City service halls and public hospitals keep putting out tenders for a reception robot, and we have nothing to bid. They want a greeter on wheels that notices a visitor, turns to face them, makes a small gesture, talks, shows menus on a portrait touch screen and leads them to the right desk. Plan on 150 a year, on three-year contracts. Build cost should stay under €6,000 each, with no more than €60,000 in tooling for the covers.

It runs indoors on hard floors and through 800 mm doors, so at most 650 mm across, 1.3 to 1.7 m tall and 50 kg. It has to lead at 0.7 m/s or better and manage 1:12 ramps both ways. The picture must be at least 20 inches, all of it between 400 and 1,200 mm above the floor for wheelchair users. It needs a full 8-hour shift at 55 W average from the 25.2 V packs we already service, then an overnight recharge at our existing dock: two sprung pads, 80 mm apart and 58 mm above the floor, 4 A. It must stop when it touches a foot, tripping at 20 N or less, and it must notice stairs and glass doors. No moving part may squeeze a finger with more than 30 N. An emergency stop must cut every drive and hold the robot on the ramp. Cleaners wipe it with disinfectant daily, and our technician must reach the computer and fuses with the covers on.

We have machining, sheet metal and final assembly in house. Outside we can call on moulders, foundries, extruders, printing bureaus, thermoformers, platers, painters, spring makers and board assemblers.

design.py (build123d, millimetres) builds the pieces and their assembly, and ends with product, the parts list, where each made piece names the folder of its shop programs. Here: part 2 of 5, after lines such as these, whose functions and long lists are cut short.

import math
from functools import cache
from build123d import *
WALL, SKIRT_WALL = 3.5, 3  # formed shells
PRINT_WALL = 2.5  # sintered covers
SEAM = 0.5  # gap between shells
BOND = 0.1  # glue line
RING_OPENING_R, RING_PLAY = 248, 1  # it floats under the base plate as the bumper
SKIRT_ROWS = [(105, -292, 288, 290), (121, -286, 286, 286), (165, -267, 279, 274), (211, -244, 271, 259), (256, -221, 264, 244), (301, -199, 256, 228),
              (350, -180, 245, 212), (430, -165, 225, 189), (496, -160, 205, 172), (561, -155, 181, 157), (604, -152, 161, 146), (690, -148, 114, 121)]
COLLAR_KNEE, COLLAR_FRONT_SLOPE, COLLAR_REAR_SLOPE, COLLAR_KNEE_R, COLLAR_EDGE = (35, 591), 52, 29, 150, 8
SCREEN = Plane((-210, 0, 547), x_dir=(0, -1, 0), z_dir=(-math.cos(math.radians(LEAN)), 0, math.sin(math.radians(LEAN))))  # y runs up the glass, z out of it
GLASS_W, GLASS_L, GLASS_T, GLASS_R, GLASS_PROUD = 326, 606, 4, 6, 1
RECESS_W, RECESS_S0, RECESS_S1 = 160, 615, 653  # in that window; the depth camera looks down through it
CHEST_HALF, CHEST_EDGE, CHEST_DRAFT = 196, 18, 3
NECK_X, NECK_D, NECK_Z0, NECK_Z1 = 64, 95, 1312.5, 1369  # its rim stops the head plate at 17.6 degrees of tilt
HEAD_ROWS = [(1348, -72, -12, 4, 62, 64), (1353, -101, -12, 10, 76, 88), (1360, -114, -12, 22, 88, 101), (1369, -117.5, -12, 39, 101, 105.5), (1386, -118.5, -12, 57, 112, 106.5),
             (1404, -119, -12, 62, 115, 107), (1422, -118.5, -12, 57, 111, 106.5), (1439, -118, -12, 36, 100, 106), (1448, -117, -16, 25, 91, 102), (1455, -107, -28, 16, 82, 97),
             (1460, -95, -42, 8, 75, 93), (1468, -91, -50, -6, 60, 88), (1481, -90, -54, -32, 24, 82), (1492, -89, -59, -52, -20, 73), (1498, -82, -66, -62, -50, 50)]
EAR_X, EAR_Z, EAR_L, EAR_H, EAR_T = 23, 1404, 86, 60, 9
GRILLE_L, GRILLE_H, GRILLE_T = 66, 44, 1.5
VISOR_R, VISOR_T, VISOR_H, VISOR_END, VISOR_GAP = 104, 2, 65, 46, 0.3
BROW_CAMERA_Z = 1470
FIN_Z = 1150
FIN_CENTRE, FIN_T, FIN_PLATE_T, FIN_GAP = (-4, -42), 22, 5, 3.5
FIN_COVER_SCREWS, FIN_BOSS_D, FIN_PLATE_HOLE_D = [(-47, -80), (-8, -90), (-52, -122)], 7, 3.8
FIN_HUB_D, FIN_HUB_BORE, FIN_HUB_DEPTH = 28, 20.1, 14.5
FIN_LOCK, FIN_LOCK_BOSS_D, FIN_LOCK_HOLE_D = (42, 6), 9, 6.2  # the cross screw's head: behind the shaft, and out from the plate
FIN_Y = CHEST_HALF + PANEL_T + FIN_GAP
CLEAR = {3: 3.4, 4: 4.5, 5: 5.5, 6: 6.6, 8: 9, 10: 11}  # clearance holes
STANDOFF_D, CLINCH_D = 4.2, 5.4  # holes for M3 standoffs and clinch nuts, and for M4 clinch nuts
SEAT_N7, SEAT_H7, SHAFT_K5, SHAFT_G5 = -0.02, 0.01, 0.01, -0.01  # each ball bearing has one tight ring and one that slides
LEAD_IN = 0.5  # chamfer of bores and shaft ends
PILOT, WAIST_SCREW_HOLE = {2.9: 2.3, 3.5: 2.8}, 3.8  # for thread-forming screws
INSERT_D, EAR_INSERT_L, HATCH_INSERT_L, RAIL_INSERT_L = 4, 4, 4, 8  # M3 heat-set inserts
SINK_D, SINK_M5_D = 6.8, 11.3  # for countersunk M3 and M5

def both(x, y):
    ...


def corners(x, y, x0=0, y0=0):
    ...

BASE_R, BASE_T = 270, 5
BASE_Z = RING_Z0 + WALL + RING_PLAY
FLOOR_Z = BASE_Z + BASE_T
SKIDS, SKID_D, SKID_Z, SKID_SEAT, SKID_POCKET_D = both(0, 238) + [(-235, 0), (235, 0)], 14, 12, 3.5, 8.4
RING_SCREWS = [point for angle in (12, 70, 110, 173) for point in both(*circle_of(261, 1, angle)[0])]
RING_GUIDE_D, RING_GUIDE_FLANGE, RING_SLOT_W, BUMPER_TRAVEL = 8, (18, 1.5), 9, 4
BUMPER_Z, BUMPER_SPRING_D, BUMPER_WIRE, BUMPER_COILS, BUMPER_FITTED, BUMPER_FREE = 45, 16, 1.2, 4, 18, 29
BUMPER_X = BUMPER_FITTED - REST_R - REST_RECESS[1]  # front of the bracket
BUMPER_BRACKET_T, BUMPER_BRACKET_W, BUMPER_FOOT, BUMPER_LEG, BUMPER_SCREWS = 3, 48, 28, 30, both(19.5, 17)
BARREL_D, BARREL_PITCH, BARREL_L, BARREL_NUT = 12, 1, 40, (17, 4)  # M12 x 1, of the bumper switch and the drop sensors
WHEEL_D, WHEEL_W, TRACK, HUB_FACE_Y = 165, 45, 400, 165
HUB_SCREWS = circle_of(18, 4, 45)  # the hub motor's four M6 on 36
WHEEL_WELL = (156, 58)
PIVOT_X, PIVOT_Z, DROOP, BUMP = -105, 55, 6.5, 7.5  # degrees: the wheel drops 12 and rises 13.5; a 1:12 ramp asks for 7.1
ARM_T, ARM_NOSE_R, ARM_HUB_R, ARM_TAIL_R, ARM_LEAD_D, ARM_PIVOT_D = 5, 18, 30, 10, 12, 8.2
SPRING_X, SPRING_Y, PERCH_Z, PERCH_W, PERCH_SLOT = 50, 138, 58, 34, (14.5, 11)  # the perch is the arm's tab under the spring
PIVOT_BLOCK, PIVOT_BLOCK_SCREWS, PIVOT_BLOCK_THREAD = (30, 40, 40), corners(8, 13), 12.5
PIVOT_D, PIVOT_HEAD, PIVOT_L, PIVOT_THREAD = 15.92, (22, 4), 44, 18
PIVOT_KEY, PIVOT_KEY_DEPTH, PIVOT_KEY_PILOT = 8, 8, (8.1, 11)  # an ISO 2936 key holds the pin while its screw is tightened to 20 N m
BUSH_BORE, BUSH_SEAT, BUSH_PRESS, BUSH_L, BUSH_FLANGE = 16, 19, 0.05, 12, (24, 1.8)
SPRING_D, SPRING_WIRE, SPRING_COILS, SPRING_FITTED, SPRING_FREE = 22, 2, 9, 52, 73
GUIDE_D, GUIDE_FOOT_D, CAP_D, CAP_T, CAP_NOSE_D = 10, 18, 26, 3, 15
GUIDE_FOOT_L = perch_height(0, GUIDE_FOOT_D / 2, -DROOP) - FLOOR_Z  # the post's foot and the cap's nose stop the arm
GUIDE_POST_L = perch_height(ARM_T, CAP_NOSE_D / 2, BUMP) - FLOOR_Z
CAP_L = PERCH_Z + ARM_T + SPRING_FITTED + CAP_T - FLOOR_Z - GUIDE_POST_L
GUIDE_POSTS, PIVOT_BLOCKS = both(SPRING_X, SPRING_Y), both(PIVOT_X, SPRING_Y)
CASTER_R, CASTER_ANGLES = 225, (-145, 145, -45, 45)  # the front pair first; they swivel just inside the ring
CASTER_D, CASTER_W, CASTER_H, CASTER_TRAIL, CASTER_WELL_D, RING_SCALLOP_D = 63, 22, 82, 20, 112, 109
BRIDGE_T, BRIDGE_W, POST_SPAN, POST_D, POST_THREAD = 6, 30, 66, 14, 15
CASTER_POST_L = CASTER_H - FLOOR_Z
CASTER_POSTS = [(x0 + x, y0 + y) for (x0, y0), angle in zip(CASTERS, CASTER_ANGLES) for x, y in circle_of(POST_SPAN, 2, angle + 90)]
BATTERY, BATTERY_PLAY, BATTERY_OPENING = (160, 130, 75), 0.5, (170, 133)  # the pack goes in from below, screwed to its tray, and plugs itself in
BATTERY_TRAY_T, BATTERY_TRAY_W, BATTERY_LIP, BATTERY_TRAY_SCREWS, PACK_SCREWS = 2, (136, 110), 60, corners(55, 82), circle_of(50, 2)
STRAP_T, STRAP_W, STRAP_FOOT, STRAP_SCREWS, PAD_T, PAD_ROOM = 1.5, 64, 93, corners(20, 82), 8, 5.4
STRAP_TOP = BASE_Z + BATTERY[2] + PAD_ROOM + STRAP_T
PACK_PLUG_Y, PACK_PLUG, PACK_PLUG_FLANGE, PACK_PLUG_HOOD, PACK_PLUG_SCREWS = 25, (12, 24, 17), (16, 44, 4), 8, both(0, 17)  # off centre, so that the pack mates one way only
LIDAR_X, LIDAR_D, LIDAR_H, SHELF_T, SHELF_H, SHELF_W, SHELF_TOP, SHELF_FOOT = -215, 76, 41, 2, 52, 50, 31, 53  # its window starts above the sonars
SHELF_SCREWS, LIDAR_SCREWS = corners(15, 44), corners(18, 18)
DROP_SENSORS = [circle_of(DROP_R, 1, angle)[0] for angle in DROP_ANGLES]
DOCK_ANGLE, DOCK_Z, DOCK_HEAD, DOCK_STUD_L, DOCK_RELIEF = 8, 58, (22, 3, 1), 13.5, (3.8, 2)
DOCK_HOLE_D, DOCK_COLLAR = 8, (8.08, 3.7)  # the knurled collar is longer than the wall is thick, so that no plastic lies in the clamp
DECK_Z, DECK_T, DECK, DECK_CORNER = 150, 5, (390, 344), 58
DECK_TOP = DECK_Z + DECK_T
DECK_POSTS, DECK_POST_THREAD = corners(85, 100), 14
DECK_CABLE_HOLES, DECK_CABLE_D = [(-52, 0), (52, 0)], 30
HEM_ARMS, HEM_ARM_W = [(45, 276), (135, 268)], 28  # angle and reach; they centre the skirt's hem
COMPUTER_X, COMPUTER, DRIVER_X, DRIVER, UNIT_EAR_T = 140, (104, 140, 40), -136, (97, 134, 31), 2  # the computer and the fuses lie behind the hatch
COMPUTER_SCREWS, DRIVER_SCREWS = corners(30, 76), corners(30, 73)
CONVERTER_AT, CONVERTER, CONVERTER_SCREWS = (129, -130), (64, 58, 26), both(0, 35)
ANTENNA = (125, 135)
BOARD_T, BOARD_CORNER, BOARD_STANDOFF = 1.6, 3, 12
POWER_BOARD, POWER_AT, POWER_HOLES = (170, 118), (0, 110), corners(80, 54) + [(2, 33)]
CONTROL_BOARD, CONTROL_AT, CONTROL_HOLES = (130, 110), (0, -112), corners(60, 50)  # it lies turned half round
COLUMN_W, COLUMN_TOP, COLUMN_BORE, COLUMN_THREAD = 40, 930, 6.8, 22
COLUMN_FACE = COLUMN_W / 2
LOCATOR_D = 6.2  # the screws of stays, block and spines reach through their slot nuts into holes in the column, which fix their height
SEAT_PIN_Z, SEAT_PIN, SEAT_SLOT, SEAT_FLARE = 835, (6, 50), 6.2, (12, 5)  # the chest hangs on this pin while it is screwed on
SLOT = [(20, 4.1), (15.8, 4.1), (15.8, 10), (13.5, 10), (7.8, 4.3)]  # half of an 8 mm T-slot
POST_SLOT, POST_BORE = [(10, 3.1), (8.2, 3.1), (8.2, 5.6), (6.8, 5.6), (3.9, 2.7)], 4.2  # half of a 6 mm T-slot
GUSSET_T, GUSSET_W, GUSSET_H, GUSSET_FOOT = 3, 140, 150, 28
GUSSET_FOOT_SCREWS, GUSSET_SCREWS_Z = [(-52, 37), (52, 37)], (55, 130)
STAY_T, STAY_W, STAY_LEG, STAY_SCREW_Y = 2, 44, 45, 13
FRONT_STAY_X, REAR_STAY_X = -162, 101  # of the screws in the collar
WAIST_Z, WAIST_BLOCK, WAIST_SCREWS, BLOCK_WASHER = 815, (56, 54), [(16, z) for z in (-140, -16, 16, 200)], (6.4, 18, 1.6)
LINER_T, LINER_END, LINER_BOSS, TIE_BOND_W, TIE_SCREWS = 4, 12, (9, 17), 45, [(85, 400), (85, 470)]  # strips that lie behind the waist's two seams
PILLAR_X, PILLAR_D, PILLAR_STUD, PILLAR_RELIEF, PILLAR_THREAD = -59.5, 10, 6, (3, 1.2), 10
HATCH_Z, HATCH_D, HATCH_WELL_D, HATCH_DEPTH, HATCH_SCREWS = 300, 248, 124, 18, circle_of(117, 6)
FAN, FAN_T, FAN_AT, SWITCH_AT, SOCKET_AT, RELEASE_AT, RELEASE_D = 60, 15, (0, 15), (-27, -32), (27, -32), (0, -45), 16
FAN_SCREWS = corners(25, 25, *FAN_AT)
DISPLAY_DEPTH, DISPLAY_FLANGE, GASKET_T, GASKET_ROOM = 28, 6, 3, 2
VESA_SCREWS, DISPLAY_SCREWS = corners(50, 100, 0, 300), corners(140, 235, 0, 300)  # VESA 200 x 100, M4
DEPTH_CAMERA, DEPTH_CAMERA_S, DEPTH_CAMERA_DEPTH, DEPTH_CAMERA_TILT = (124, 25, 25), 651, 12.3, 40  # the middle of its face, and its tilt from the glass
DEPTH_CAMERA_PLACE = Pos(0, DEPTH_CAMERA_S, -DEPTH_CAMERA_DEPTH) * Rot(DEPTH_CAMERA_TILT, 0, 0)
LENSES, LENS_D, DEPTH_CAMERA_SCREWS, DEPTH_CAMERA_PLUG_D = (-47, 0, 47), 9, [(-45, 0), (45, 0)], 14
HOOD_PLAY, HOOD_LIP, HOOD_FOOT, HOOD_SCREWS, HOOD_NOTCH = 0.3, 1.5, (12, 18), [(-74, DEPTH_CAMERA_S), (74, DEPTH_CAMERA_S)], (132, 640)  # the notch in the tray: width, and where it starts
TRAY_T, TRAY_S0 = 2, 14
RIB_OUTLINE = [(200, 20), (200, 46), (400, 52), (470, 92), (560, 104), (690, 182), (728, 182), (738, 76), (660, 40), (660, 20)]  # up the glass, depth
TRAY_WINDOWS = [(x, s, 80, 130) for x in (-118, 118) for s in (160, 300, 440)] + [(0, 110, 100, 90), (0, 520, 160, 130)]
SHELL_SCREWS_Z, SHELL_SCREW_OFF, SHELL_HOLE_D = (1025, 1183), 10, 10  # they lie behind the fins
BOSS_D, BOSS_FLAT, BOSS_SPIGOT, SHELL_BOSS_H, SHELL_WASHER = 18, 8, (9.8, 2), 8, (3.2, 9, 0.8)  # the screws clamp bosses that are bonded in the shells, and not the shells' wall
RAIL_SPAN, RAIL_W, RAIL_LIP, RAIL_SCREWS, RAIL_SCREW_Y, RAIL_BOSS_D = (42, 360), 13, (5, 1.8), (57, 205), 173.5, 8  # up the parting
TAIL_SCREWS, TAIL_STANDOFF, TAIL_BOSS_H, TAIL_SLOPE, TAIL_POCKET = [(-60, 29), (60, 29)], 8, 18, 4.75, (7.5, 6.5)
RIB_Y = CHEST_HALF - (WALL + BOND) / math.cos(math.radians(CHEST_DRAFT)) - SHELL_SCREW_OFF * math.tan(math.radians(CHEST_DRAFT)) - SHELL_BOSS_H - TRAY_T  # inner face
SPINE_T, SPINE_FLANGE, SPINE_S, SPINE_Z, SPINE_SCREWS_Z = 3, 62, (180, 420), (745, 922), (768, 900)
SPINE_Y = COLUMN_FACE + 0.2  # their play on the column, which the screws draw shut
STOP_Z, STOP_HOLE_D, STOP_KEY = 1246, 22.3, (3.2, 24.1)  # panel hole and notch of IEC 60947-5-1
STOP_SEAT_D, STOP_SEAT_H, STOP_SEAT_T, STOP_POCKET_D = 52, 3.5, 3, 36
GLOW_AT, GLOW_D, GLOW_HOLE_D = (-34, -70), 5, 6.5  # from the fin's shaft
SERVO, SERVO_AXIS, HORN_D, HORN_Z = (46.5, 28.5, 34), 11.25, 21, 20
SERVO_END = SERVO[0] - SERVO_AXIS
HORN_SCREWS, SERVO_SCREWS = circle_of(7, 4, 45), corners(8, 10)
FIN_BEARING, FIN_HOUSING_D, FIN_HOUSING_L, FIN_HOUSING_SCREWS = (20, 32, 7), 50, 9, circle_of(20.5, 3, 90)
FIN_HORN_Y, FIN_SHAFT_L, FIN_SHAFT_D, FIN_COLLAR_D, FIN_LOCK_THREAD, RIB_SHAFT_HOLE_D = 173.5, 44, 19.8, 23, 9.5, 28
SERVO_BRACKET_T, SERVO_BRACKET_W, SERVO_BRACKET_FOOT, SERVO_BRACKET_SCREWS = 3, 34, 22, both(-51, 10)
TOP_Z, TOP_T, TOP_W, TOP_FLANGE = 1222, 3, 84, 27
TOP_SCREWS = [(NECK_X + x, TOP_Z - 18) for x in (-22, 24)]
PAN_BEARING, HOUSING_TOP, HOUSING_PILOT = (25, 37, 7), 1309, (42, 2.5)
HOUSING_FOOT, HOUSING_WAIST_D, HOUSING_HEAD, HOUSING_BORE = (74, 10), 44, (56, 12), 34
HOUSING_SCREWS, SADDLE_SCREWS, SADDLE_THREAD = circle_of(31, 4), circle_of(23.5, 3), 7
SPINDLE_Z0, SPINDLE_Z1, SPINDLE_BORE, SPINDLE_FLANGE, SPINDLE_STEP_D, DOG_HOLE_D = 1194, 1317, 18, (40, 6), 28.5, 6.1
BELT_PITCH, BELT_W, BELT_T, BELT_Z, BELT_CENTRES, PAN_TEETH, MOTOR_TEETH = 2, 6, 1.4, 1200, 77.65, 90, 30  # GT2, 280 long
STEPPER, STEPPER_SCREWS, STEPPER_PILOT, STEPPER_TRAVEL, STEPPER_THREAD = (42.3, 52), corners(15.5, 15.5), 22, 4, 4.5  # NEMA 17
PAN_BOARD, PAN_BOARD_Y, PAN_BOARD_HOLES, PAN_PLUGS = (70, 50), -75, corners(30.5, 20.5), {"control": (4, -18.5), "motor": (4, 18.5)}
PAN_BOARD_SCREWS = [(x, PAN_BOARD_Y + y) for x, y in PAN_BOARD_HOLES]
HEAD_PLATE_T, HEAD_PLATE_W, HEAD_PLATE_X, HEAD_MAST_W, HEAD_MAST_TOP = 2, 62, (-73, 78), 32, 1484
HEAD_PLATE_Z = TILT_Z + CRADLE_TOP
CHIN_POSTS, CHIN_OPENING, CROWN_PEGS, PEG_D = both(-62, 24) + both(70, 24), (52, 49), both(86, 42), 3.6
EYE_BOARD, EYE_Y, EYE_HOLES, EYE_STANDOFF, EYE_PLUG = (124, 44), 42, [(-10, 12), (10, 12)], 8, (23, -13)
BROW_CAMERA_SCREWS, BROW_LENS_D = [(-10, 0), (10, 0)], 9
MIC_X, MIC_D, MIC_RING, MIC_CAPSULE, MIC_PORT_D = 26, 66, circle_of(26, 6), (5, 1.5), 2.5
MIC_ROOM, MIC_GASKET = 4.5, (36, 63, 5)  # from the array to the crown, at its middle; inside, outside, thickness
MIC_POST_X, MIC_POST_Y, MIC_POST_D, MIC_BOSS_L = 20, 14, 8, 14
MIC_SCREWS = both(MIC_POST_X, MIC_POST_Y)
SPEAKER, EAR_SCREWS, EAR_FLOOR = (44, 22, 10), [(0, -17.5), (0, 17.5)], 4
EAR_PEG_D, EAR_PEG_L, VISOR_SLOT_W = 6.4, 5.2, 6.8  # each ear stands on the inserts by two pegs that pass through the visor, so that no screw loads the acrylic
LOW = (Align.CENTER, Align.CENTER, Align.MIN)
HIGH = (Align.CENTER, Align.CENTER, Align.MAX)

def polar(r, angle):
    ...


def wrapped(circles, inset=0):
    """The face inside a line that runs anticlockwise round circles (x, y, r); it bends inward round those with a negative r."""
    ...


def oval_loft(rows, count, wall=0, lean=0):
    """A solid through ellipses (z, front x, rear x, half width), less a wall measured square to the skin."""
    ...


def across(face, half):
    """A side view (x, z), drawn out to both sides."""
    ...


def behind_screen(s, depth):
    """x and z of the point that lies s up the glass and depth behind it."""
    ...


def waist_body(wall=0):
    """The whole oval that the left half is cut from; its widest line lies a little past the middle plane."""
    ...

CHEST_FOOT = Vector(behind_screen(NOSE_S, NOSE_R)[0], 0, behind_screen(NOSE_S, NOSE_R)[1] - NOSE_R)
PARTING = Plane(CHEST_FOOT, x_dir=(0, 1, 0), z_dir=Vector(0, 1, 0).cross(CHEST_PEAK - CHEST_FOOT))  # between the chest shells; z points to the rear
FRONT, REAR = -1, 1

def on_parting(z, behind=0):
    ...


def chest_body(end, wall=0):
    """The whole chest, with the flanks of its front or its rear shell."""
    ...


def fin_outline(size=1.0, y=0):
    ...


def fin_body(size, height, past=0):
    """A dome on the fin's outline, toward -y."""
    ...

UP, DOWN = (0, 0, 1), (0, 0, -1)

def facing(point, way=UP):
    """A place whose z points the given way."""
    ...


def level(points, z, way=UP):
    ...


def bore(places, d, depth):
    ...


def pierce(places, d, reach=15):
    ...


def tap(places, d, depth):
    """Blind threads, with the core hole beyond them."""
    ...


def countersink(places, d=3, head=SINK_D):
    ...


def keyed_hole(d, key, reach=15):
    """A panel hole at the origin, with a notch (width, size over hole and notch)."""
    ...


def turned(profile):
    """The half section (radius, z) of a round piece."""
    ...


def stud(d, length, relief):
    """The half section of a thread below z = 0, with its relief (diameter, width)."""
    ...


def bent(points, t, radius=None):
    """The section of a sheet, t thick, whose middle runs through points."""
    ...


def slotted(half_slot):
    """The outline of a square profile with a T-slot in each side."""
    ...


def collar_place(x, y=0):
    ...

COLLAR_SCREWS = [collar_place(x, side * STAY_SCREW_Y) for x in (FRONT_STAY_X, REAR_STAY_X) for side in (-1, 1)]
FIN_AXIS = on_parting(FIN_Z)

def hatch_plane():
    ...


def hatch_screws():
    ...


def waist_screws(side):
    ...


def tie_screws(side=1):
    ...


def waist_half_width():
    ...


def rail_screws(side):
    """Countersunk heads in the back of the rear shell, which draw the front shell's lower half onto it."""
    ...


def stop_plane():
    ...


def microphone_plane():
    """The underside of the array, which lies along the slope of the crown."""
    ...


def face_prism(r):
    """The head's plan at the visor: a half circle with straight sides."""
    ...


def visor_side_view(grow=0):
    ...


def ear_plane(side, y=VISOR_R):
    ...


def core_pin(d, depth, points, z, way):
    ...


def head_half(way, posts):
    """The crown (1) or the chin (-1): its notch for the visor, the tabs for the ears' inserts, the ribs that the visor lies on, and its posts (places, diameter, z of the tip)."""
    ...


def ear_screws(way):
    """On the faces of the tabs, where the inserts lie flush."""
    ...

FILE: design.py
def chin_moulding():
    with BuildPart() as chin:
        add(head_half(-1, [(CHIN_POSTS, 5.8, HEAD_PLATE_Z), (CROWN_PEGS, PEG_D, EAR_Z + 5)]))
        with BuildSketch(Plane.XY.offset(HEAD_ROWS[0][0])):
            Ellipse(*CHIN_OPENING)
        extrude(amount=10, both=True, mode=Mode.SUBTRACT)
        core_pin(PILOT[2.9] + 0.1, 22, CHIN_POSTS, HEAD_PLATE_Z, -1)
    return chin.part


def make_chin():
    with BuildPart() as chin:
        add(chin_moulding())
        pierce(ear_screws(-1), INSERT_D, 10)
    return chin.part


def crown_moulding():
    with BuildPart() as crown:
        add(head_half(1, [(CROWN_PEGS, PEG_D + 3.4, EAR_Z)]))
        core_pin(PEG_D + 0.4, 38, CROWN_PEGS, EAR_Z, 1)
        pierce([microphone_plane().from_local_coords((x, y, BOARD_T + MIC_ROOM)) for x, y in MIC_RING], MIC_PORT_D, 8)
    return crown.part


BROW_LENS = facing((-90, 0, BROW_CAMERA_Z), (-1, 0, 0))


def make_crown():
    with BuildPart() as crown:
        add(crown_moulding())
        pierce(ear_screws(1), INSERT_D, 10)
        pierce([BROW_LENS], BROW_LENS_D)
    return crown.part


def make_visor():
    with BuildPart() as visor:
        add(face_prism(VISOR_R).cut(face_prism(VISOR_R - VISOR_T)))
        add(across(visor_side_view(), 120), mode=Mode.INTERSECT)
        for side in (-1, 1):
            with BuildSketch(ear_plane(side)):
                Rectangle(SPEAKER[0] + 2, SPEAKER[1] + 2)
                SlotCenterToCenter(2 * EAR_SCREWS[1][1], VISOR_SLOT_W, rotation=90)
            extrude(amount=15, both=True, mode=Mode.SUBTRACT)
    return visor.part


def make_ear():
    with BuildPart() as ear:
        with BuildSketch():
            Ellipse(EAR_L / 2, EAR_H / 2)
        extrude(amount=EAR_T)
        fillet(ear.edges().group_by(Axis.Z)[-1], 4)
        with BuildSketch(Plane.XY.offset(EAR_T)):
            Ellipse(GRILLE_L / 2 + 0.3, GRILLE_H / 2 + 0.3)
        extrude(amount=-GRILLE_T - BOND, mode=Mode.SUBTRACT)
        Box(SPEAKER[0] + 4 * BOND, SPEAKER[1] + 4 * BOND, 30, mode=Mode.SUBTRACT)
        with Locations(*EAR_SCREWS):
            Cylinder(EAR_PEG_D / 2, EAR_PEG_L, align=HIGH)
        bore(level(EAR_SCREWS, EAR_T), 6.4, EAR_T - EAR_FLOOR)
        pierce(level(EAR_SCREWS, 0), CLEAR[3])
    return ear.part


GRILLE_HOLE_D, GRILLE_PITCH, GRILLE_SCREW_HOLE_D = 2, 5.5, 6
GRILLE_HOLES = [(x, y) for j in range(-3, 4) for i in range(-6, 7) for x, y in [((i + j % 2 / 2) * GRILLE_PITCH, j * GRILLE_PITCH * 0.87)]
                if math.hypot(x / (GRILLE_L / 2 - 5), y / (GRILLE_H / 2 - 5)) <= 1 and all(math.dist((x, y), screw) > GRILLE_PITCH for screw in EAR_SCREWS)]


def make_ear_grille():
    with BuildPart() as grille:
        with BuildSketch():
            Ellipse(GRILLE_L / 2, GRILLE_H / 2)
            with Locations(*GRILLE_HOLES):
                Circle(GRILLE_HOLE_D / 2, mode=Mode.SUBTRACT)
            with Locations(*EAR_SCREWS):
                Circle(GRILLE_SCREW_HOLE_D / 2, mode=Mode.SUBTRACT)
        extrude(amount=GRILLE_T)
    return grille.part


@cache
def make_left_fin():
    """With its plate screwed on, it slides onto the shaft; one cross screw from the rear edge locks it there."""
    mouth, lock = facing((0, 0, 0), (0, 1, 0)), facing((FIN_LOCK[0], -FIN_LOCK[1], 0), (1, 0, 0))
    with BuildPart() as fin:
        add(fin_body(0.95, FIN_T))
        add(fin_body(0.9, FIN_T - PRINT_WALL, 1), mode=Mode.SUBTRACT)
        feet = [facing((x, 0, z), (0, 1, 0)) for x, z in FIN_COVER_SCREWS]
        with BuildPart():
            with Locations(*feet):
                Cylinder(FIN_BOSS_D / 2, FIN_T, align=HIGH)
            with Locations(mouth):
                Cylinder(FIN_HUB_D / 2, FIN_T, align=HIGH)
            with Locations(lock):
                Cylinder(FIN_LOCK_BOSS_D / 2, 2 * FIN_LOCK[0])
            add(fin_body(0.925, FIN_T - PRINT_WALL / 2, 1), mode=Mode.INTERSECT)
        bore(feet, PILOT[2.9], 11)
        bore([mouth], FIN_HUB_BORE, FIN_HUB_DEPTH)
        bore([lock], CLEAR[3], FIN_LOCK[0])
        bore([lock * Pos(0, 0, 30)], FIN_LOCK_HOLE_D, 30)
    return fin.part


def make_right_fin():
    return mirror(make_left_fin(), Plane.XZ)


def make_fin_plate():
    """Tinted plate behind each fin, which the glow lamp lights."""
    with BuildPart() as plate:
        extrude(Face(fin_outline()), FIN_PLATE_T / 2, dir=(0, 1, 0), both=True)
        pierce([facing((x, 0, z), (0, 1, 0)) for x, z in FIN_COVER_SCREWS], FIN_PLATE_HOLE_D)
        pierce([facing((0, 0, 0), (0, 1, 0))], FIN_HUB_BORE + 0.3)
    return plate.part


def make_service_hatch():
    local = hatch_plane().location.inverse()
    with BuildPart() as hatch:
        with Locations((0, 0, 10)):
            Cylinder(HATCH_D / 2, 70, align=HIGH)
        add(local * oval_loft(SKIRT_ROWS, 16), mode=Mode.SUBTRACT)
        with Locations((0, 0, -HATCH_DEPTH)):
            Cylinder(HATCH_WELL_D / 2, 25, align=LOW)
        add(local * oval_loft(SKIRT_ROWS, 16, -PRINT_WALL), mode=Mode.INTERSECT)
        bore([(0, 0, 10)], HATCH_WELL_D - 2 * PRINT_WALL, 10 + HATCH_DEPTH - PRINT_WALL)
        with BuildSketch(Plane.XY.offset(-HATCH_DEPTH)):
            for k in range(-3, 4):
                with Locations((FAN_AT[0], FAN_AT[1] + 7 * k)):
                    SlotOverall(2 * math.sqrt(27 ** 2 - (7 * k) ** 2), 4)
            with Locations(SWITCH_AT):
                Rectangle(19.2, 12.9)
            with Locations(SOCKET_AT):
                Circle(4.1)
            with Locations(RELEASE_AT):
                Circle(RELEASE_D / 2 + 0.15)
                Rectangle(2.4, RELEASE_D / 2 + 1.4, align=(Align.CENTER, Align.MIN))
            with Locations(*FAN_SCREWS):
                Circle(CLEAR[4] / 2)
        extrude(amount=PRINT_WALL, mode=Mode.SUBTRACT)
        pierce([local * place for place in hatch_screws()], CLEAR[3], 5)
    return hatch.part


def waist_liner(end, width, heights, screws=()):
    """A strip inside the left waist, from its front or its rear seam, with a boss for each screw."""
    room, low, high = waist_body(WALL + BOND), min(heights) - LINER_END, max(heights) + LINER_END
    with BuildPart() as liner:
        with Locations((end * 130, 0, low)):
            Box(180, width, high - low, align=(Align.CENTER, Align.MAX, Align.MIN))
        add(Pos(-end * LINER_T, 0, 0) * room, mode=Mode.SUBTRACT)
        if screws:
            with Locations(*screws):
                Cylinder(LINER_BOSS[0] / 2, LINER_BOSS[1], align=HIGH)
        add(room, mode=Mode.INTERSECT)
    return liner.part


def make_waist_block():
    """It holds the waist to the column, and ties the two halves along their rear seam."""
    with BuildPart() as block:
        with Locations((COLUMN_FACE, 0, WAIST_Z)):
            Box(60, WAIST_BLOCK[0] / 2, WAIST_BLOCK[1], align=(Align.MIN, Align.MAX, Align.CENTER))
        add(waist_body(WALL + BOND + 1), mode=Mode.INTERSECT)
        add(waist_liner(REAR, WAIST_BLOCK[0] / 2 - 2, [WAIST_Z + z for _, z in WAIST_SCREWS], waist_screws(-1)))
        mirror(about=Plane.XZ)
        with Locations((COLUMN_FACE + 14, 0, WAIST_Z)):
            Box(20, WAIST_BLOCK[0] - 8, 2 * WAIST_BLOCK[1], mode=Mode.SUBTRACT)
        bore([facing((100, 0, WAIST_Z), (1, 0, 0))], BLOCK_WASHER[1] + 1, 100 - COLUMN_FACE - 4)
        pierce([facing((COLUMN_FACE, 0, WAIST_Z), (1, 0, 0))], CLEAR[6])
        bore(waist_screws(-1) + waist_screws(1), PILOT[3.5], 15)
    return block.part


def make_waist_tie():
    """Bonded in the left half of the waist, it laps the front seam and takes two screws of the right half."""
    heights = [z for _, z in TIE_SCREWS]
    with BuildPart() as tie:
        add(waist_liner(FRONT, TIE_BOND_W, heights))
        add(waist_liner(FRONT, TIE_SCREWS[0][0] + LINER_END, heights, tie_screws(-1)).mirror(Plane.XZ))
        bore(tie_screws(), PILOT[3.5], 15)
    return tie.part


@cache
def make_left_rail():
    """Bonded in the front shell's flank: its lip lines up the seam, and its bosses take screws from the rear shell."""
    draft, (start, end), (lip, lead) = math.radians(CHEST_DRAFT), RAIL_SPAN, RAIL_LIP
    flank = CHEST_HALF - (WALL + BOND) / math.cos(draft)
    front = flank - RAIL_W * math.tan(draft)
    section = Plane(CHEST_FOOT, x_dir=PARTING.z_dir, z_dir=PARTING.y_dir)
    with BuildPart() as rail:
        with BuildSketch(section.offset(start)):
            Polygon((-RAIL_W, -front), (0, -flank), (lip, lead - flank), (lip, PRINT_WALL + 1 - flank), (-RAIL_W, PRINT_WALL + 1 - flank), align=None)
        extrude(amount=end - start)
        with Locations(*(section.location * Pos(-RAIL_W, -RAIL_SCREW_Y, up) for up in RAIL_SCREWS)):
            Box(RAIL_W, front - RAIL_SCREW_Y - 1, RAIL_BOSS_D - 2, align=(Align.MIN, Align.MAX, Align.CENTER))
        tips = [place * Pos(0, 0, -WALL - BOND / 2) for place in rail_screws(-1)]
        with Locations(*tips):
            Cylinder(RAIL_BOSS_D / 2, 2 * RAIL_W + 2, align=HIGH)
        bore(tips, INSERT_D, RAIL_INSERT_L + 1)
    return rail.part


def make_right_rail():
    return mirror(make_left_rail(), Plane.XZ)


def wedge_boss(height, slope):
    """It stands flat on the frame, its top follows the shell, and its spigot enters the shell's hole. A flat marks the high side."""
    with BuildPart() as boss:
        Cylinder(BOSS_D / 2, 2 * height, align=LOW)
        chamfer(boss.edges().group_by(Axis.Z)[0], 1)
        split(bisect_by=Plane.YZ.offset(BOSS_FLAT), keep=Keep.BOTTOM)
        split(bisect_by=Plane((0, 0, height), z_dir=(-math.tan(math.radians(slope)), 0, 1)), keep=Keep.BOTTOM)
        Cylinder(BOSS_SPIGOT[0] / 2, height + BOSS_SPIGOT[1], align=LOW)
        pierce([(0, 0)], CLEAR[3], 2 * height)
    return boss.part


def make_shell_boss():
    return wedge_boss(SHELL_BOSS_H, CHEST_DRAFT)


def make_tail_boss():
    with BuildPart() as boss:
        add(wedge_boss(TAIL_BOSS_H, TAIL_SLOPE))
        bore([facing((0, 0, 0), DOWN)], *TAIL_POCKET)  # room for the standoff
    return boss.part


def make_camera_hood():
    """Drawn in the plane of the screen: a black trough behind the window, with a sleeve that holds the depth camera at its tilt."""
    (width, high, deep), rim, wall = DEPTH_CAMERA, -WALL - SEAM, PRINT_WALL
    low, top = ((DEPTH_CAMERA_PLACE * Pos(0, y)).position for y in (-high / 2, high))
    with BuildSketch(Plane.YZ) as trough:
        Polygon((RECESS_S0, rim), (low.Y, low.Z), (top.Y, top.Z), align=None)
    with BuildPart() as hood:
        extrude(offset(trough.sketch, wall, kind=Kind.INTERSECTION, mode=Mode.PRIVATE), RECESS_W / 2 + wall, both=True)
        with Locations(DEPTH_CAMERA_PLACE):
            Box(width + 2 * (HOOD_PLAY + wall), high + 2 * (HOOD_PLAY + wall), deep + wall, align=HIGH)
        with Locations(*level(HOOD_SCREWS, -DISPLAY_DEPTH)):
            Box(*HOOD_FOOT, DISPLAY_DEPTH + rim, align=LOW)
        split(bisect_by=Plane.XY.offset(rim), keep=Keep.BOTTOM)
        split(bisect_by=Plane.XZ.offset(HOOD_LIP - RECESS_S0), keep=Keep.BOTTOM)
        extrude(trough.sketch, RECESS_W / 2, both=True, mode=Mode.SUBTRACT)
        with Locations(DEPTH_CAMERA_PLACE):
            Box(width + 2 * HOOD_PLAY, high + 2 * HOOD_PLAY, 2 * deep, mode=Mode.SUBTRACT)
        back = DEPTH_CAMERA_PLACE * Pos(0, 0, -deep)
        pierce([back * Pos(x, y) for x, y in DEPTH_CAMERA_SCREWS], CLEAR[3], 2 * wall)
        pierce([back], DEPTH_CAMERA_PLUG_D, 2 * wall)
        bore(level(HOOD_SCREWS, -DISPLAY_DEPTH, DOWN), PILOT[2.9], 9)
    return hood.part


def make_stop_seat():
    """A flat, keyed panel for the stop button, bonded on the round of the shoulders."""
    with BuildPart() as seat:
        with Locations((0, 0, STOP_SEAT_H)):
            Cylinder(STOP_SEAT_D / 2, 14, align=HIGH)
        fillet(seat.edges().group_by(Axis.Z)[-1], 1.5)
        add(stop_plane().offset(-BOND).location.inverse() * chest_body(REAR), mode=Mode.SUBTRACT)
        bore([(0, 0, STOP_SEAT_H - STOP_SEAT_T)], STOP_POCKET_D, 14)
        keyed_hole(STOP_HOLE_D, STOP_KEY)
    return seat.part


def microphone_screws():
    return [microphone_plane().location * Pos(x, 0) for x in (-MIC_POST_Y, MIC_POST_Y)]


def make_microphone_stand():
    foot, top = HEAD_PLATE_Z + HEAD_PLATE_T, microphone_plane().offset(3 - MIC_BOSS_L).origin.Z
    with BuildPart() as stand:
        with BuildSketch(Plane.XY.offset(foot)):
            with Locations(*MIC_SCREWS):
                Circle(MIC_POST_D / 2)
            with Locations((MIC_POST_X, 0)):
                Rectangle(PRINT_WALL, 2 * MIC_POST_Y)
        extrude(amount=top - foot)
        with BuildSketch(microphone_plane()):
            SlotCenterToCenter(2 * MIC_POST_Y, MIC_POST_D + 2)
        extrude(amount=-MIC_BOSS_L)
        bore(microphone_screws() + level(MIC_SCREWS, foot, DOWN), PILOT[2.9], 10)
    return stand.part


def make_microphone_gasket():
    """It seals each microphone to its own port in the crown."""
    inside, outside, t = MIC_GASKET
    with BuildPart() as gasket:
        with BuildSketch():
            Circle(outside / 2)
            Circle(inside / 2, mode=Mode.SUBTRACT)
            with Locations(*MIC_RING):
                Circle(MIC_CAPSULE[0] / 2 + 0.25, mode=Mode.SUBTRACT)
        extrude(amount=t)
    return gasket.part


# ---------------------------------------------------------------- chassis
PIVOT_FOOT_SCREWS = [(x0 + x, y0 + y) for x0, y0 in PIVOT_BLOCKS for x, y in PIVOT_BLOCK_SCREWS]
SHELF_FOOT_SCREWS = [(LIDAR_X + x, y) for x, y in SHELF_SCREWS]
BUMPER_FOOT_SCREWS = [(BUMPER_X + x, y) for x, y in BUMPER_SCREWS]
BASE_THREADS = RING_SCREWS + STRAP_SCREWS + BATTERY_TRAY_SCREWS + SHELF_FOOT_SCREWS + BUMPER_FOOT_SCREWS + SKIDS


def make_base_plate():
    with BuildPart() as plate:
        with BuildSketch():
            Circle(BASE_R)
            RectangleRounded(*BATTERY_OPENING, 8, mode=Mode.SUBTRACT)
            with Locations(*both(0, TRACK / 2)):
                RectangleRounded(*WHEEL_WELL, 8, mode=Mode.SUBTRACT)
            for angle in CASTER_ANGLES:
                with Locations(polar(CASTER_R + CASTER_WELL_D / 2, angle)):
                    SlotCenterToCenter(CASTER_WELL_D, CASTER_WELL_D, rotation=angle, mode=Mode.SUBTRACT)
        extrude(amount=BASE_T)
        pierce(CASTER_POSTS + GUIDE_POSTS, CLEAR[6])
        pierce(DECK_POSTS, CLEAR[5])
        countersink(level(PIVOT_FOOT_SCREWS, 0, DOWN), 5, SINK_M5_D)  # the cones set the wheel's toe
        pierce(BASE_THREADS, 4)
        pierce(DROP_SENSORS, BARREL_D)
    return plate.part


@cache
def make_left_arm():
    """The hub motor bolts to its web; the perch is bent inward from its tail."""
    t, axle, y = ARM_T, WHEEL_D / 2, ARM_T / 2 - HUB_FACE_Y
    rear, bend = SPRING_X + PERCH_W / 2, PERCH_Z + 2 * t
    with BuildPart() as arm:
        with BuildSketch(Plane.XZ.offset(HUB_FACE_Y - t)):
            add(wrapped([(0, axle, ARM_HUB_R), (rear - ARM_TAIL_R, bend + ARM_TAIL_R, ARM_TAIL_R)]))
            with Locations((0, bend)):
                Rectangle(2 * rear, 2 * ARM_HUB_R, align=(Align.CENTER, Align.MAX), mode=Mode.SUBTRACT)
            add(wrapped([(PIVOT_X, PIVOT_Z, ARM_NOSE_R), (0, axle, ARM_HUB_R)]))
        extrude(amount=t)
        extrude(Plane.YZ.offset(SPRING_X) * bent([(y, bend + ARM_TAIL_R), (y, PERCH_Z + t / 2), (PERCH_W / 2 - SPRING_Y, PERCH_Z + t / 2)], t), PERCH_W / 2, both=True)
        with BuildSketch(Plane.XY.offset(PERCH_Z)):
            with Locations((SPRING_X + 1, -SPRING_Y)):
                SlotOverall(*PERCH_SLOT)
        extrude(amount=t, mode=Mode.SUBTRACT)
        for points, d in (([(x, axle + z) for x, z in HUB_SCREWS], CLEAR[6]), ([(0, axle)], ARM_LEAD_D), ([(PIVOT_X, PIVOT_Z)], ARM_PIVOT_D)):
            pierce([facing((x, y, z), (0, 1, 0)) for x, z in points], d, t)
    return arm.part


def make_right_arm():
    return mirror(make_left_arm(), Plane.XZ)


def make_pivot_block():
    with BuildPart() as block:
        Box(*PIVOT_BLOCK, align=LOW)
        pierce([facing((0, 0, PIVOT_Z - FLOOR_Z), (0, 1, 0))], BUSH_SEAT, PIVOT_BLOCK[1])
        tap(level(PIVOT_BLOCK_SCREWS, 0, DOWN), 5, PIVOT_BLOCK_THREAD)
    return block.part


def make_pivot_bush():
    """Its flange stands on z = 0."""
    r, seat, (flange_d, flange_t) = BUSH_BORE / 2, (BUSH_SEAT + BUSH_PRESS) / 2, BUSH_FLANGE
    with BuildPart() as bush:
        revolve(turned([(r, -BUSH_L), (seat - LEAD_IN, -BUSH_L), (seat, LEAD_IN - BUSH_L), (seat, 0), (flange_d / 2, 0), (flange_d / 2, flange_t), (r + LEAD_IN, flange_t),
                        (r, flange_t - LEAD_IN)]), Axis.Z)
    return bush.part


def make_pivot_pin():
    """The arm is screwed to its end, at z = 0."""
    r, (head_d, head_t) = PIVOT_D / 2, PIVOT_HEAD
    with BuildPart() as pin:
        revolve(turned([(0, 0), (r - LEAD_IN, 0), (r, -LEAD_IN), (r, -PIVOT_L), (head_d / 2, -PIVOT_L), (head_d / 2, -PIVOT_L - head_t), (0, -PIVOT_L - head_t)]), Axis.Z)
        tap([(0, 0, 0)], 8, PIVOT_THREAD)
        bore([facing((0, 0, -PIVOT_L - head_t), DOWN)], *PIVOT_KEY_PILOT)
        with BuildSketch(Plane.XY.offset(-PIVOT_L - head_t)):
            RegularPolygon(PIVOT_KEY / 2, 6, major_radius=False)
        extrude(amount=PIVOT_KEY_DEPTH, mode=Mode.SUBTRACT)
    return pin.part


def make_guide_post():
    with BuildPart() as post:
        Cylinder(GUIDE_FOOT_D / 2, GUIDE_FOOT_L, align=LOW)
        Cylinder(GUIDE_D / 2, GUIDE_POST_L, align=LOW)
        chamfer([e for e in post.edges().filter_by(GeomType.CIRCLE) if e.center().Z < 1 or e.center().Z > GUIDE_POST_L - 1], LEAD_IN)
        tap([facing((0, 0, 0), DOWN), facing((0, 0, GUIDE_POST_L))], 6, POST_THREAD)
    return post.part

def make_spring_cap():
    with BuildPart() as cap:
        Cylinder(CAP_NOSE_D / 2, CAP_L, align=LOW)
        chamfer(cap.edges().group_by(Axis.Z)[0], LEAD_IN)
        with Locations((0, 0, CAP_L)):
            Cylinder(CAP_D / 2, CAP_T, align=HIGH)
        pierce([(0, 0)], CLEAR[6], CAP_L + 1)
    return cap.part


def make_wheel_spring():
    with BuildPart() as spring:
        Cylinder(SPRING_D / 2, SPRING_FITTED, align=LOW)
        pierce([(0, 0)], SPRING_D - 2 * SPRING_WIRE, SPRING_FITTED)
    return spring.part


def make_caster_bridge():
    with BuildPart() as bridge:
        with BuildSketch():
            SlotCenterToCenter(2 * POST_SPAN, BRIDGE_W, rotation=90)
        extrude(amount=BRIDGE_T)
        pierce([(0, 0)], CLEAR[10])
        pierce(both(0, POST_SPAN), CLEAR[6])
    return bridge.part


def make_caster_post():
    with BuildPart() as post:
        Cylinder(POST_D / 2, CASTER_POST_L, align=LOW)
        chamfer(post.edges().filter_by(GeomType.CIRCLE), LEAD_IN)
        tap([facing((0, 0, 0), DOWN), facing((0, 0, CASTER_POST_L))], 6, POST_THREAD)
    return post.part


def make_battery_tray():
    t, (length, width) = BATTERY_TRAY_T, BATTERY_TRAY_W
    half = BATTERY[0] / 2 + 1.5 * t
    with BuildPart() as tray:
        add(across(bent([(-half, BATTERY_LIP), (-half, t / 2), (half, t / 2), (half, BATTERY_LIP)], t), width / 2))
        with BuildSketch():
            RectangleRounded(length, 2 * STRAP_FOOT, 5)
        extrude(amount=t)
        pierce(BATTERY_TRAY_SCREWS + PACK_SCREWS, CLEAR[4])
    return tray.part


def make_battery_strap():
    t, foot = STRAP_T, STRAP_FOOT
    half, top = BATTERY[1] / 2 + BATTERY_PLAY + t / 2, STRAP_TOP - FLOOR_Z - t / 2
    with BuildPart() as strap:
        extrude(Plane.YZ * bent([(-foot, t / 2), (-half, t / 2), (-half, top), (half, top), (half, t / 2), (foot, t / 2)], t), STRAP_W / 2, both=True)
        pierce(STRAP_SCREWS, CLEAR[4])
        with Locations((0, PACK_PLUG_Y, top)):
            Box(PACK_PLUG[0] + 1, PACK_PLUG[1] + 1, 2 * t, mode=Mode.SUBTRACT)
            pierce(PACK_PLUG_SCREWS, CLEAR[3], t)
    return strap.part


def make_battery_pad():
    with BuildPart() as pad:
        with BuildSketch():
            RectangleRounded(STRAP_W - 4, BATTERY[1] - 16, 4)
            with Locations((0, PACK_PLUG_Y)):
                RectangleRounded(PACK_PLUG_FLANGE[0] + 2, PACK_PLUG_FLANGE[1] + 2, 4, mode=Mode.SUBTRACT)
        extrude(amount=PAD_T)
    return pad.part


def make_lidar_shelf():
    t, top = SHELF_T, SHELF_H - SHELF_T / 2
    with BuildPart() as shelf:
        extrude(Plane.YZ * bent([(-SHELF_FOOT, t / 2), (-SHELF_TOP, t / 2), (-SHELF_TOP, top), (SHELF_TOP, top), (SHELF_TOP, t / 2), (SHELF_FOOT, t / 2)], t), SHELF_W / 2, both=True)
        pierce(SHELF_SCREWS, CLEAR[4])
        pierce(level(LIDAR_SCREWS, SHELF_H), CLEAR[3])
    return shelf.part


def make_ring_guide():
    """Its end bears on the base plate, at z = 0; the ring lies on its flange."""
    r, hole, length, (flange_d, flange_t) = RING_GUIDE_D / 2, CLEAR[4] / 2, WALL + RING_PLAY, RING_GUIDE_FLANGE
    with BuildPart() as guide:
        revolve(turned([(hole, 0), (hole, -length - flange_t), (flange_d / 2, -length - flange_t), (flange_d / 2, -length), (r, -length), (r, -LEAD_IN / 2), (r - LEAD_IN / 2, 0)]), Axis.Z)
    return guide.part


def make_skid():
    """Its top bears on the base plate, at z = 0; the screw's head lies deep in its sole."""
    length = BASE_Z - SKID_Z
    with BuildPart() as skid:
        Cylinder(SKID_D / 2, length, align=HIGH)
        chamfer(skid.edges().group_by(Axis.Z)[0], 1)
        bore([facing((0, 0, -length), DOWN)], SKID_POCKET_D, length - SKID_SEAT)
        pierce([(0, 0)], CLEAR[4])
    return skid.part


BUMPER_FACE = facing((0, 0, BUMPER_Z - FLOOR_Z), (-1, 0, 0))  # on its bracket, looking ahead


def make_bumper_bracket():
    t = BUMPER_BRACKET_T
    with BuildPart() as bracket:
        add(across(bent([(BUMPER_FOOT, t / 2), (t / 2, t / 2), (t / 2, BUMPER_LEG)], t), BUMPER_BRACKET_W / 2))
        pierce(BUMPER_SCREWS, CLEAR[4], t + 1)
        pierce([BUMPER_FACE], BARREL_D, t + 1)
    return bracket.part


def make_bumper_spring():
    with BuildPart() as spring:
        Cylinder(BUMPER_SPRING_D / 2, BUMPER_FITTED, align=LOW)
        pierce([(0, 0)], BUMPER_SPRING_D - 2 * BUMPER_WIRE, BUMPER_FITTED)
    return spring.part


def make_dock_contact():
    """Its head lies on the ring, at z = 0; the first nut draws a washer onto the collar, and the second clamps the lug to the first."""
    (d, t, edge), (collar_d, collar_l) = DOCK_HEAD, DOCK_COLLAR
    with BuildPart() as contact:
        revolve(turned([*((r, z - collar_l) for r, z in stud(5, DOCK_STUD_L, DOCK_RELIEF)), (collar_d / 2 - LEAD_IN / 2, -collar_l), (collar_d / 2, LEAD_IN / 2 - collar_l), (collar_d / 2, 0),
                        (d / 2, 0), (d / 2, t - edge), (d / 2 - edge, t), (0, t)]), Axis.Z)
    return contact.part


def make_deck_post():
    length = DECK_Z - FLOOR_Z
    with BuildPart() as post:
        with BuildSketch():
            Polygon(*slotted(POST_SLOT), align=None)
            Circle(POST_BORE / 2, mode=Mode.SUBTRACT)
        extrude(amount=length)
        bore([facing((0, 0, 0), DOWN), facing((0, 0, length))], 5, DECK_POST_THREAD)
    return post.part


GUSSET_DECK_SCREWS = [(x, side * y) for side in (-1, 1) for x, y in GUSSET_FOOT_SCREWS]
UNIT_SCREWS = [(COMPUTER_X + x, y) for x, y in COMPUTER_SCREWS] + [(DRIVER_X + x, y) for x, y in DRIVER_SCREWS] + [(CONVERTER_AT[0] + y, CONVERTER_AT[1] + x) for x, y in CONVERTER_SCREWS]
BOARD_SCREWS = [(x0 + x, y0 + y) for (x0, y0), holes in ((POWER_AT, POWER_HOLES), (CONTROL_AT, CONTROL_HOLES)) for x, y in holes]
DECK_THREADS = {4: UNIT_SCREWS, 6: [ANTENNA]}


def make_deck():
    with BuildPart() as deck:
        with BuildSketch() as outline:
            Rectangle(*DECK)
            chamfer(outline.vertices(), DECK_CORNER)
            for angle, reach in HEM_ARMS:
                for side in (-1, 1):
                    with Locations(polar(reach / 2, side * angle)):
                        SlotOverall(reach, HEM_ARM_W, rotation=side * angle)
        extrude(amount=DECK_T)
        pierce(DECK_POSTS, CLEAR[5])
        pierce([(0, 0)], CLEAR[8])
        pierce(GUSSET_DECK_SCREWS, CLEAR[6])
        pierce(DECK_CABLE_HOLES, DECK_CABLE_D)
        pierce(BOARD_SCREWS, STANDOFF_D)
        for d, points in DECK_THREADS.items():
            pierce(points, d)
    return deck.part


COLUMN_VOIDS, COLUMN_VOID = corners(15, 15), 5.5


def column_place(way, z):
    return Plane(Vector(0, 0, z) + Vector(way) * COLUMN_FACE, x_dir=Vector(0, 0, 1).cross(Vector(way)), z_dir=way).location


def column_holes():
    """Where the locating holes and the seat pin's hole enter the column, measured from its foot."""
    along_x = [column_place((1, 0, 0), z - DECK_TOP) for z in (stay_screw(FRONT).position.Z, stay_screw(REAR).position.Z, WAIST_Z)]
    *along_y, pin = [column_place((0, 1, 0), z - DECK_TOP) for z in (*SPINE_SCREWS_Z, SEAT_PIN_Z)]
    return along_x + along_y, pin


def make_column():
    locators, pin = column_holes()
    with BuildPart() as column:
        with BuildSketch():
            Polygon(*slotted(SLOT), align=None)
            Circle(COLUMN_BORE / 2, mode=Mode.SUBTRACT)
            with Locations(*COLUMN_VOIDS):
                Rectangle(COLUMN_VOID, COLUMN_VOID, mode=Mode.SUBTRACT)
        extrude(amount=COLUMN_TOP - DECK_TOP)
        bore([facing((0, 0, 0), DOWN)], 8, COLUMN_THREAD)
        bore(locators, LOCATOR_D, COLUMN_W)
        bore([pin], SEAT_PIN[0], COLUMN_W)
    return column.part


def make_gusset():
    t, y = GUSSET_T, COLUMN_FACE + GUSSET_T / 2
    with BuildPart() as gusset:
        extrude(Plane.YZ * bent([(COLUMN_FACE + GUSSET_FOOT, t / 2), (y, t / 2), (y, GUSSET_H)], t), GUSSET_W / 2, both=True)
        add(across(Face(Wire.make_polygon([(-GUSSET_W / 2, -1), (GUSSET_W / 2, -1), (GUSSET_W / 2, 22), (COLUMN_FACE, GUSSET_H), (-COLUMN_FACE, GUSSET_H), (-GUSSET_W / 2, 22)])), 60), mode=Mode.INTERSECT)
        pierce(GUSSET_FOOT_SCREWS, CLEAR[6])
        pierce([facing((0, y, z), (0, 1, 0)) for z in GUSSET_SCREWS_Z], CLEAR[6])
    return gusset.part


def stay_line(end):
    """The middle of a skirt stay: from under the collar to its leg on the column."""
    place = collar_place(FRONT_STAY_X if end == FRONT else REAR_STAY_X) * Pos(0, 0, -SKIRT_WALL - STAY_T / 2)
    slope = COLLAR_FRONT_SLOPE if end == FRONT else COLLAR_REAR_SLOPE
    screw, x = Vector(place.position.X, place.position.Z), end * (COLUMN_FACE + STAY_T / 2)
    line = [screw + polar(12 * end, slope)]
    if end == FRONT:
        line.append(screw + polar(20, slope))
        line.append(Vector(x, line[-1].Y))
    else:
        line.append(Vector(x, screw.Y + (x - screw.X) * math.tan(math.radians(slope))))
    return [(p.X, p.Y) for p in (*line, line[-1] - Vector(0, STAY_LEG))]


def stay_screw(end):
    return facing((end * (COLUMN_FACE + STAY_T), 0, stay_line(end)[-1][1] + 14), (end, 0, 0))


def skirt_stay(end):
    with BuildPart() as stay:
        add(across(bent(stay_line(end), STAY_T), STAY_W / 2))
        pierce(COLLAR_SCREWS[:2] if end == FRONT else COLLAR_SCREWS[2:], CLINCH_D, 8)
        pierce([stay_screw(end)], CLEAR[6], 4)
    return stay.part


def make_front_stay():
    return skirt_stay(FRONT)


def make_rear_stay():
    return skirt_stay(REAR)


def pillar_length():
    return waist_half_width() - WALL - 2 * BOND - SPINE_Y - SPINE_T


def make_waist_pillar():
    with BuildPart() as pillar:
        revolve(turned([*stud(4, PILLAR_STUD, PILLAR_RELIEF), (PILLAR_D / 2, 0), (PILLAR_D / 2, pillar_length()), (0, pillar_length())]), Axis.Z)
        chamfer(pillar.edges().group_by(Axis.Z)[-1], LEAD_IN)
        tap([(0, 0, pillar_length())], 4, PILLAR_THREAD)
    return pillar.part


def bare_board(size, holes):
    with BuildPart() as board:
        with BuildSketch():
            RectangleRounded(*size, BOARD_CORNER)
        extrude(amount=BOARD_T)
        pierce(holes, 3.2)
    return board.part


def make_power_board():
    return bare_board(POWER_BOARD, POWER_HOLES)


def make_control_board():
    return bare_board(CONTROL_BOARD, CONTROL_HOLES)


def make_pan_board():
    return bare_board(PAN_BOARD, PAN_BOARD_HOLES)


def make_eye_board():
    return bare_board(EYE_BOARD, EYE_HOLES)


# ---------------------------------------------------------------- chest frame
def rib_places(points, y):
    """Places on both ribs, facing out, from points (x, z) of the side view."""
    return [facing((x, side * y, z), (0, side, 0)) for side in (-1, 1) for x, z in points]


RIB_NUTS = [(p.X, p.Z) for end in (FRONT, REAR) for z in SHELL_SCREWS_Z for p in [on_parting(z, end * SHELL_SCREW_OFF)]]
RIB_HOUSING_SCREWS = [(FIN_AXIS.X + x, FIN_Z + z) for x, z in FIN_HOUSING_SCREWS]
RIB_BRACKET_SCREWS = [(FIN_AXIS.X + x, FIN_Z + z) for z, x in SERVO_BRACKET_SCREWS]


def make_chest_tray():
    """Drawn in the plane of the screen: the web carries the display, the ribs carry the shells, the fins and the top plate."""
    t, local, y, z = TRAY_T, SCREEN.location.inverse(), RIB_Y + TRAY_T / 2, -DISPLAY_DEPTH - TRAY_T / 2
    with BuildPart() as tray:
        extrude(Plane.XZ * bent([(-y, -200), (-y, z), (y, z), (y, -200)], t), 800, dir=(0, 1, 0))
        extrude(Plane.YZ * Face(Wire.make_polygon([(s, -depth) for s, depth in RIB_OUTLINE])), 200, both=True, mode=Mode.INTERSECT)
        with BuildSketch(Plane.XY.offset(-DISPLAY_DEPTH)):
            with Locations((0, TRAY_S0)):
                RectangleRounded(GLASS_W, 300, 12, align=(Align.CENTER, Align.MIN))
        extrude(amount=-t)
        with BuildSketch(Plane.XY.offset(-DISPLAY_DEPTH)):
            for x, s, width, length in TRAY_WINDOWS:
                with Locations((x, s)):
                    RectangleRounded(width, length - 14, 12)
            with Locations((0, HOOD_NOTCH[1])):
                RectangleRounded(HOOD_NOTCH[0], 40, 3, align=(Align.CENTER, Align.MIN))
        extrude(amount=-t, mode=Mode.SUBTRACT)
        for points, d in ((VESA_SCREWS + DISPLAY_SCREWS, CLEAR[4]), (HOOD_SCREWS, CLEAR[3]), (TAIL_SCREWS, STANDOFF_D)):
            pierce(level(points, z), d)
        glow = (FIN_AXIS.X + GLOW_AT[0], FIN_Z + GLOW_AT[1])
        for points, d in ((RIB_NUTS, STANDOFF_D), (RIB_HOUSING_SCREWS + RIB_BRACKET_SCREWS, CLEAR[3]), (TOP_SCREWS, CLEAR[4]), ([(FIN_AXIS.X, FIN_Z)], RIB_SHAFT_HOLE_D), ([glow], GLOW_D + 2 * BOND)):
            pierce([local * place for place in rib_places(points, y)], d, 3)
    return tray.part


@cache
def make_left_spine():
    t, back = SPINE_T, DISPLAY_DEPTH + TRAY_T
    x, z = SPINE_Y + t / 2, -back - t / 2
    outline = [behind_screen(SPINE_S[0], back - 1), behind_screen(SPINE_S[0], back + 16), (COLUMN_FACE, SPINE_Z[0]), (COLUMN_FACE, SPINE_Z[1]), behind_screen(SPINE_S[1], back + 16), behind_screen(SPINE_S[1], back - 1)]
    with BuildPart() as spine:
        extrude(SCREEN.location * (Plane.XZ * bent([(SPINE_FLANGE, z), (x, z), (x, -250)], t)), 600, dir=SCREEN.y_dir)
        add(across(Face(Wire.make_polygon(outline)), 100), mode=Mode.INTERSECT)
        pierce([SCREEN.location * Pos(x, s, z) for x, s in VESA_SCREWS if x > 0], CLEAR[4], 3)
        pierce([facing((0, -COLUMN_FACE, height), (0, -1, 0)) for height in SPINE_SCREWS_Z], CLEAR[6])
        pierce([facing((PILLAR_X, -COLUMN_FACE, WAIST_Z), (0, -1, 0))], CLINCH_D)
        with BuildSketch(Plane.XZ.shift_origin((0, 0, SEAT_PIN_Z + (SEAT_PIN[0] - SEAT_SLOT) / 2))):
            half, (length, flare) = SEAT_SLOT / 2, SEAT_FLARE
            Circle(half)
            Polygon((0, half), (0, -half), (COLUMN_FACE - length, -half), (COLUMN_FACE, -half - flare), (COLUMN_FACE, half + flare), (COLUMN_FACE - length, half), align=None)
        extrude(amount=SPINE_Y + t, mode=Mode.SUBTRACT)
    return spine.part


def make_right_spine():
    return mirror(make_left_spine(), Plane.XZ)


def make_top_plate():
    """Its origin lies in its top face, on the pan axis."""
    t, y = TOP_T, RIB_Y - TOP_T / 2
    with BuildPart() as plate:
        extrude(Plane.YZ * bent([(-y, -TOP_FLANGE), (-y, -t / 2), (y, -t / 2), (y, -TOP_FLANGE)], t), TOP_W / 2, both=True)
        pierce([(0, 0)], HOUSING_PILOT[0] + 0.2)
        pierce(HOUSING_SCREWS, CLEAR[5])
        pierce(PAN_BOARD_SCREWS, STANDOFF_D)
        with BuildSketch():
            with Locations((0, BELT_CENTRES)):
                SlotCenterToCenter(STEPPER_TRAVEL, STEPPER_PILOT + 0.4, rotation=90)
                with Locations(*STEPPER_SCREWS):
                    SlotCenterToCenter(STEPPER_TRAVEL, CLEAR[3], rotation=90)
        extrude(amount=-t, mode=Mode.SUBTRACT)
        pierce(rib_places([(x - NECK_X, z - TOP_Z) for x, z in TOP_SCREWS], y), CLINCH_D, 3)
    return plate.part


def make_fin_housing():
    """It lies on the rib at z = 0; the rib holds the bearing in."""
    r, seat, width = FIN_HOUSING_D / 2, (FIN_BEARING[1] + SEAT_H7) / 2, FIN_BEARING[2]
    with BuildPart() as housing:
        revolve(turned([(seat + LEAD_IN, 0), (r, 0), (r, -FIN_HOUSING_L), (RIB_SHAFT_HOLE_D / 2, -FIN_HOUSING_L), (RIB_SHAFT_HOLE_D / 2, -width), (seat, -width), (seat, -LEAD_IN)]), Axis.Z)
        pierce(FIN_HOUSING_SCREWS, 3)
    return housing.part


FIN_COLLAR_L = RIB_Y - FIN_BEARING[2] - FIN_HORN_Y
FIN_SEAT_END = FIN_COLLAR_L + FIN_BEARING[2] + 1
FIN_LOCK_Y = FIN_Y + FIN_PLATE_T + FIN_LOCK[1]
FIN_LOCK_HOLE = facing((FIN_SHAFT_D / 2, 0, FIN_LOCK_Y - FIN_HORN_Y), (1, 0, 0))


def make_fin_shaft():
    """Four screws draw it onto the servo's horn. It is relieved beyond the bearing's seat, and tapped across for the fin."""
    seat, r = (FIN_BEARING[0] + SHAFT_K5) / 2, FIN_SHAFT_D / 2
    with BuildPart() as shaft:
        revolve(turned([(0, 0), (FIN_COLLAR_D / 2, 0), (FIN_COLLAR_D / 2, FIN_COLLAR_L), (seat, FIN_COLLAR_L), (seat, FIN_SEAT_END), (r, FIN_SEAT_END + LEAD_IN), (r, FIN_SHAFT_L - LEAD_IN),
                        (r - LEAD_IN, FIN_SHAFT_L), (0, FIN_SHAFT_L)]), Axis.Z)
        pierce(HORN_SCREWS, CLEAR[3], FIN_SHAFT_L + 1)
        tap([FIN_LOCK_HOLE], 3, FIN_LOCK_THREAD)
    return shaft.part


SERVO_DROP = RIB_Y - FIN_HORN_Y + HORN_Z  # from the rib to the middle of a fin servo


def make_servo_bracket():
    """Drawn about the fin's shaft, on the rib at z = 0; the servo's end bears on its leg."""
    t, y = SERVO_BRACKET_T, -SERVO_END - SERVO_BRACKET_T / 2
    with BuildPart() as bracket:
        extrude(Plane.YZ * bent([(y - SERVO_BRACKET_FOOT, -t / 2), (y, -t / 2), (y, -SERVO_DROP - SERVO[2] / 2)], t), SERVO_BRACKET_W / 2, both=True)
        pierce([(x, y) for y, x in SERVO_BRACKET_SCREWS], 3)
        pierce([facing((x, y, z - SERVO_DROP), (0, 1, 0)) for x, z in SERVO_SCREWS], CLEAR[3], 3)
    return bracket.part


# ---------------------------------------------------------------- neck and head frame
HOUSING_L = HOUSING_TOP - TOP_Z


def make_pan_housing():
    """The lower bearing is pressed in; the upper one slides in, on the spindle."""
    seat, upper, width = (PAN_BEARING[1] + SEAT_N7) / 2, (PAN_BEARING[1] + SEAT_H7) / 2, PAN_BEARING[2]
    (pilot_d, pilot_l), (foot_d, foot_l), (head_d, head_l) = HOUSING_PILOT, HOUSING_FOOT, HOUSING_HEAD
    with BuildPart() as housing:
        revolve(turned([(seat + LEAD_IN, -pilot_l), (pilot_d / 2 - LEAD_IN, -pilot_l), (pilot_d / 2, LEAD_IN - pilot_l), (pilot_d / 2, 0), (foot_d / 2, 0), (foot_d / 2, foot_l), (HOUSING_WAIST_D / 2, foot_l),
                        (HOUSING_WAIST_D / 2, HOUSING_L - head_l), (head_d / 2, HOUSING_L - head_l), (head_d / 2, HOUSING_L), (upper + LEAD_IN, HOUSING_L), (upper, HOUSING_L - LEAD_IN),
                        (upper, HOUSING_L - width), (HOUSING_BORE / 2, HOUSING_L - width), (HOUSING_BORE / 2, width - pilot_l), (seat, width - pilot_l), (seat, LEAD_IN - pilot_l)]), Axis.Z)
        pierce(HOUSING_SCREWS, 5, foot_l + 1)
        tap(level(SADDLE_SCREWS, HOUSING_L), 3, SADDLE_THREAD)
    return housing.part


SPINDLE_L = SPINDLE_Z1 - SPINDLE_Z0
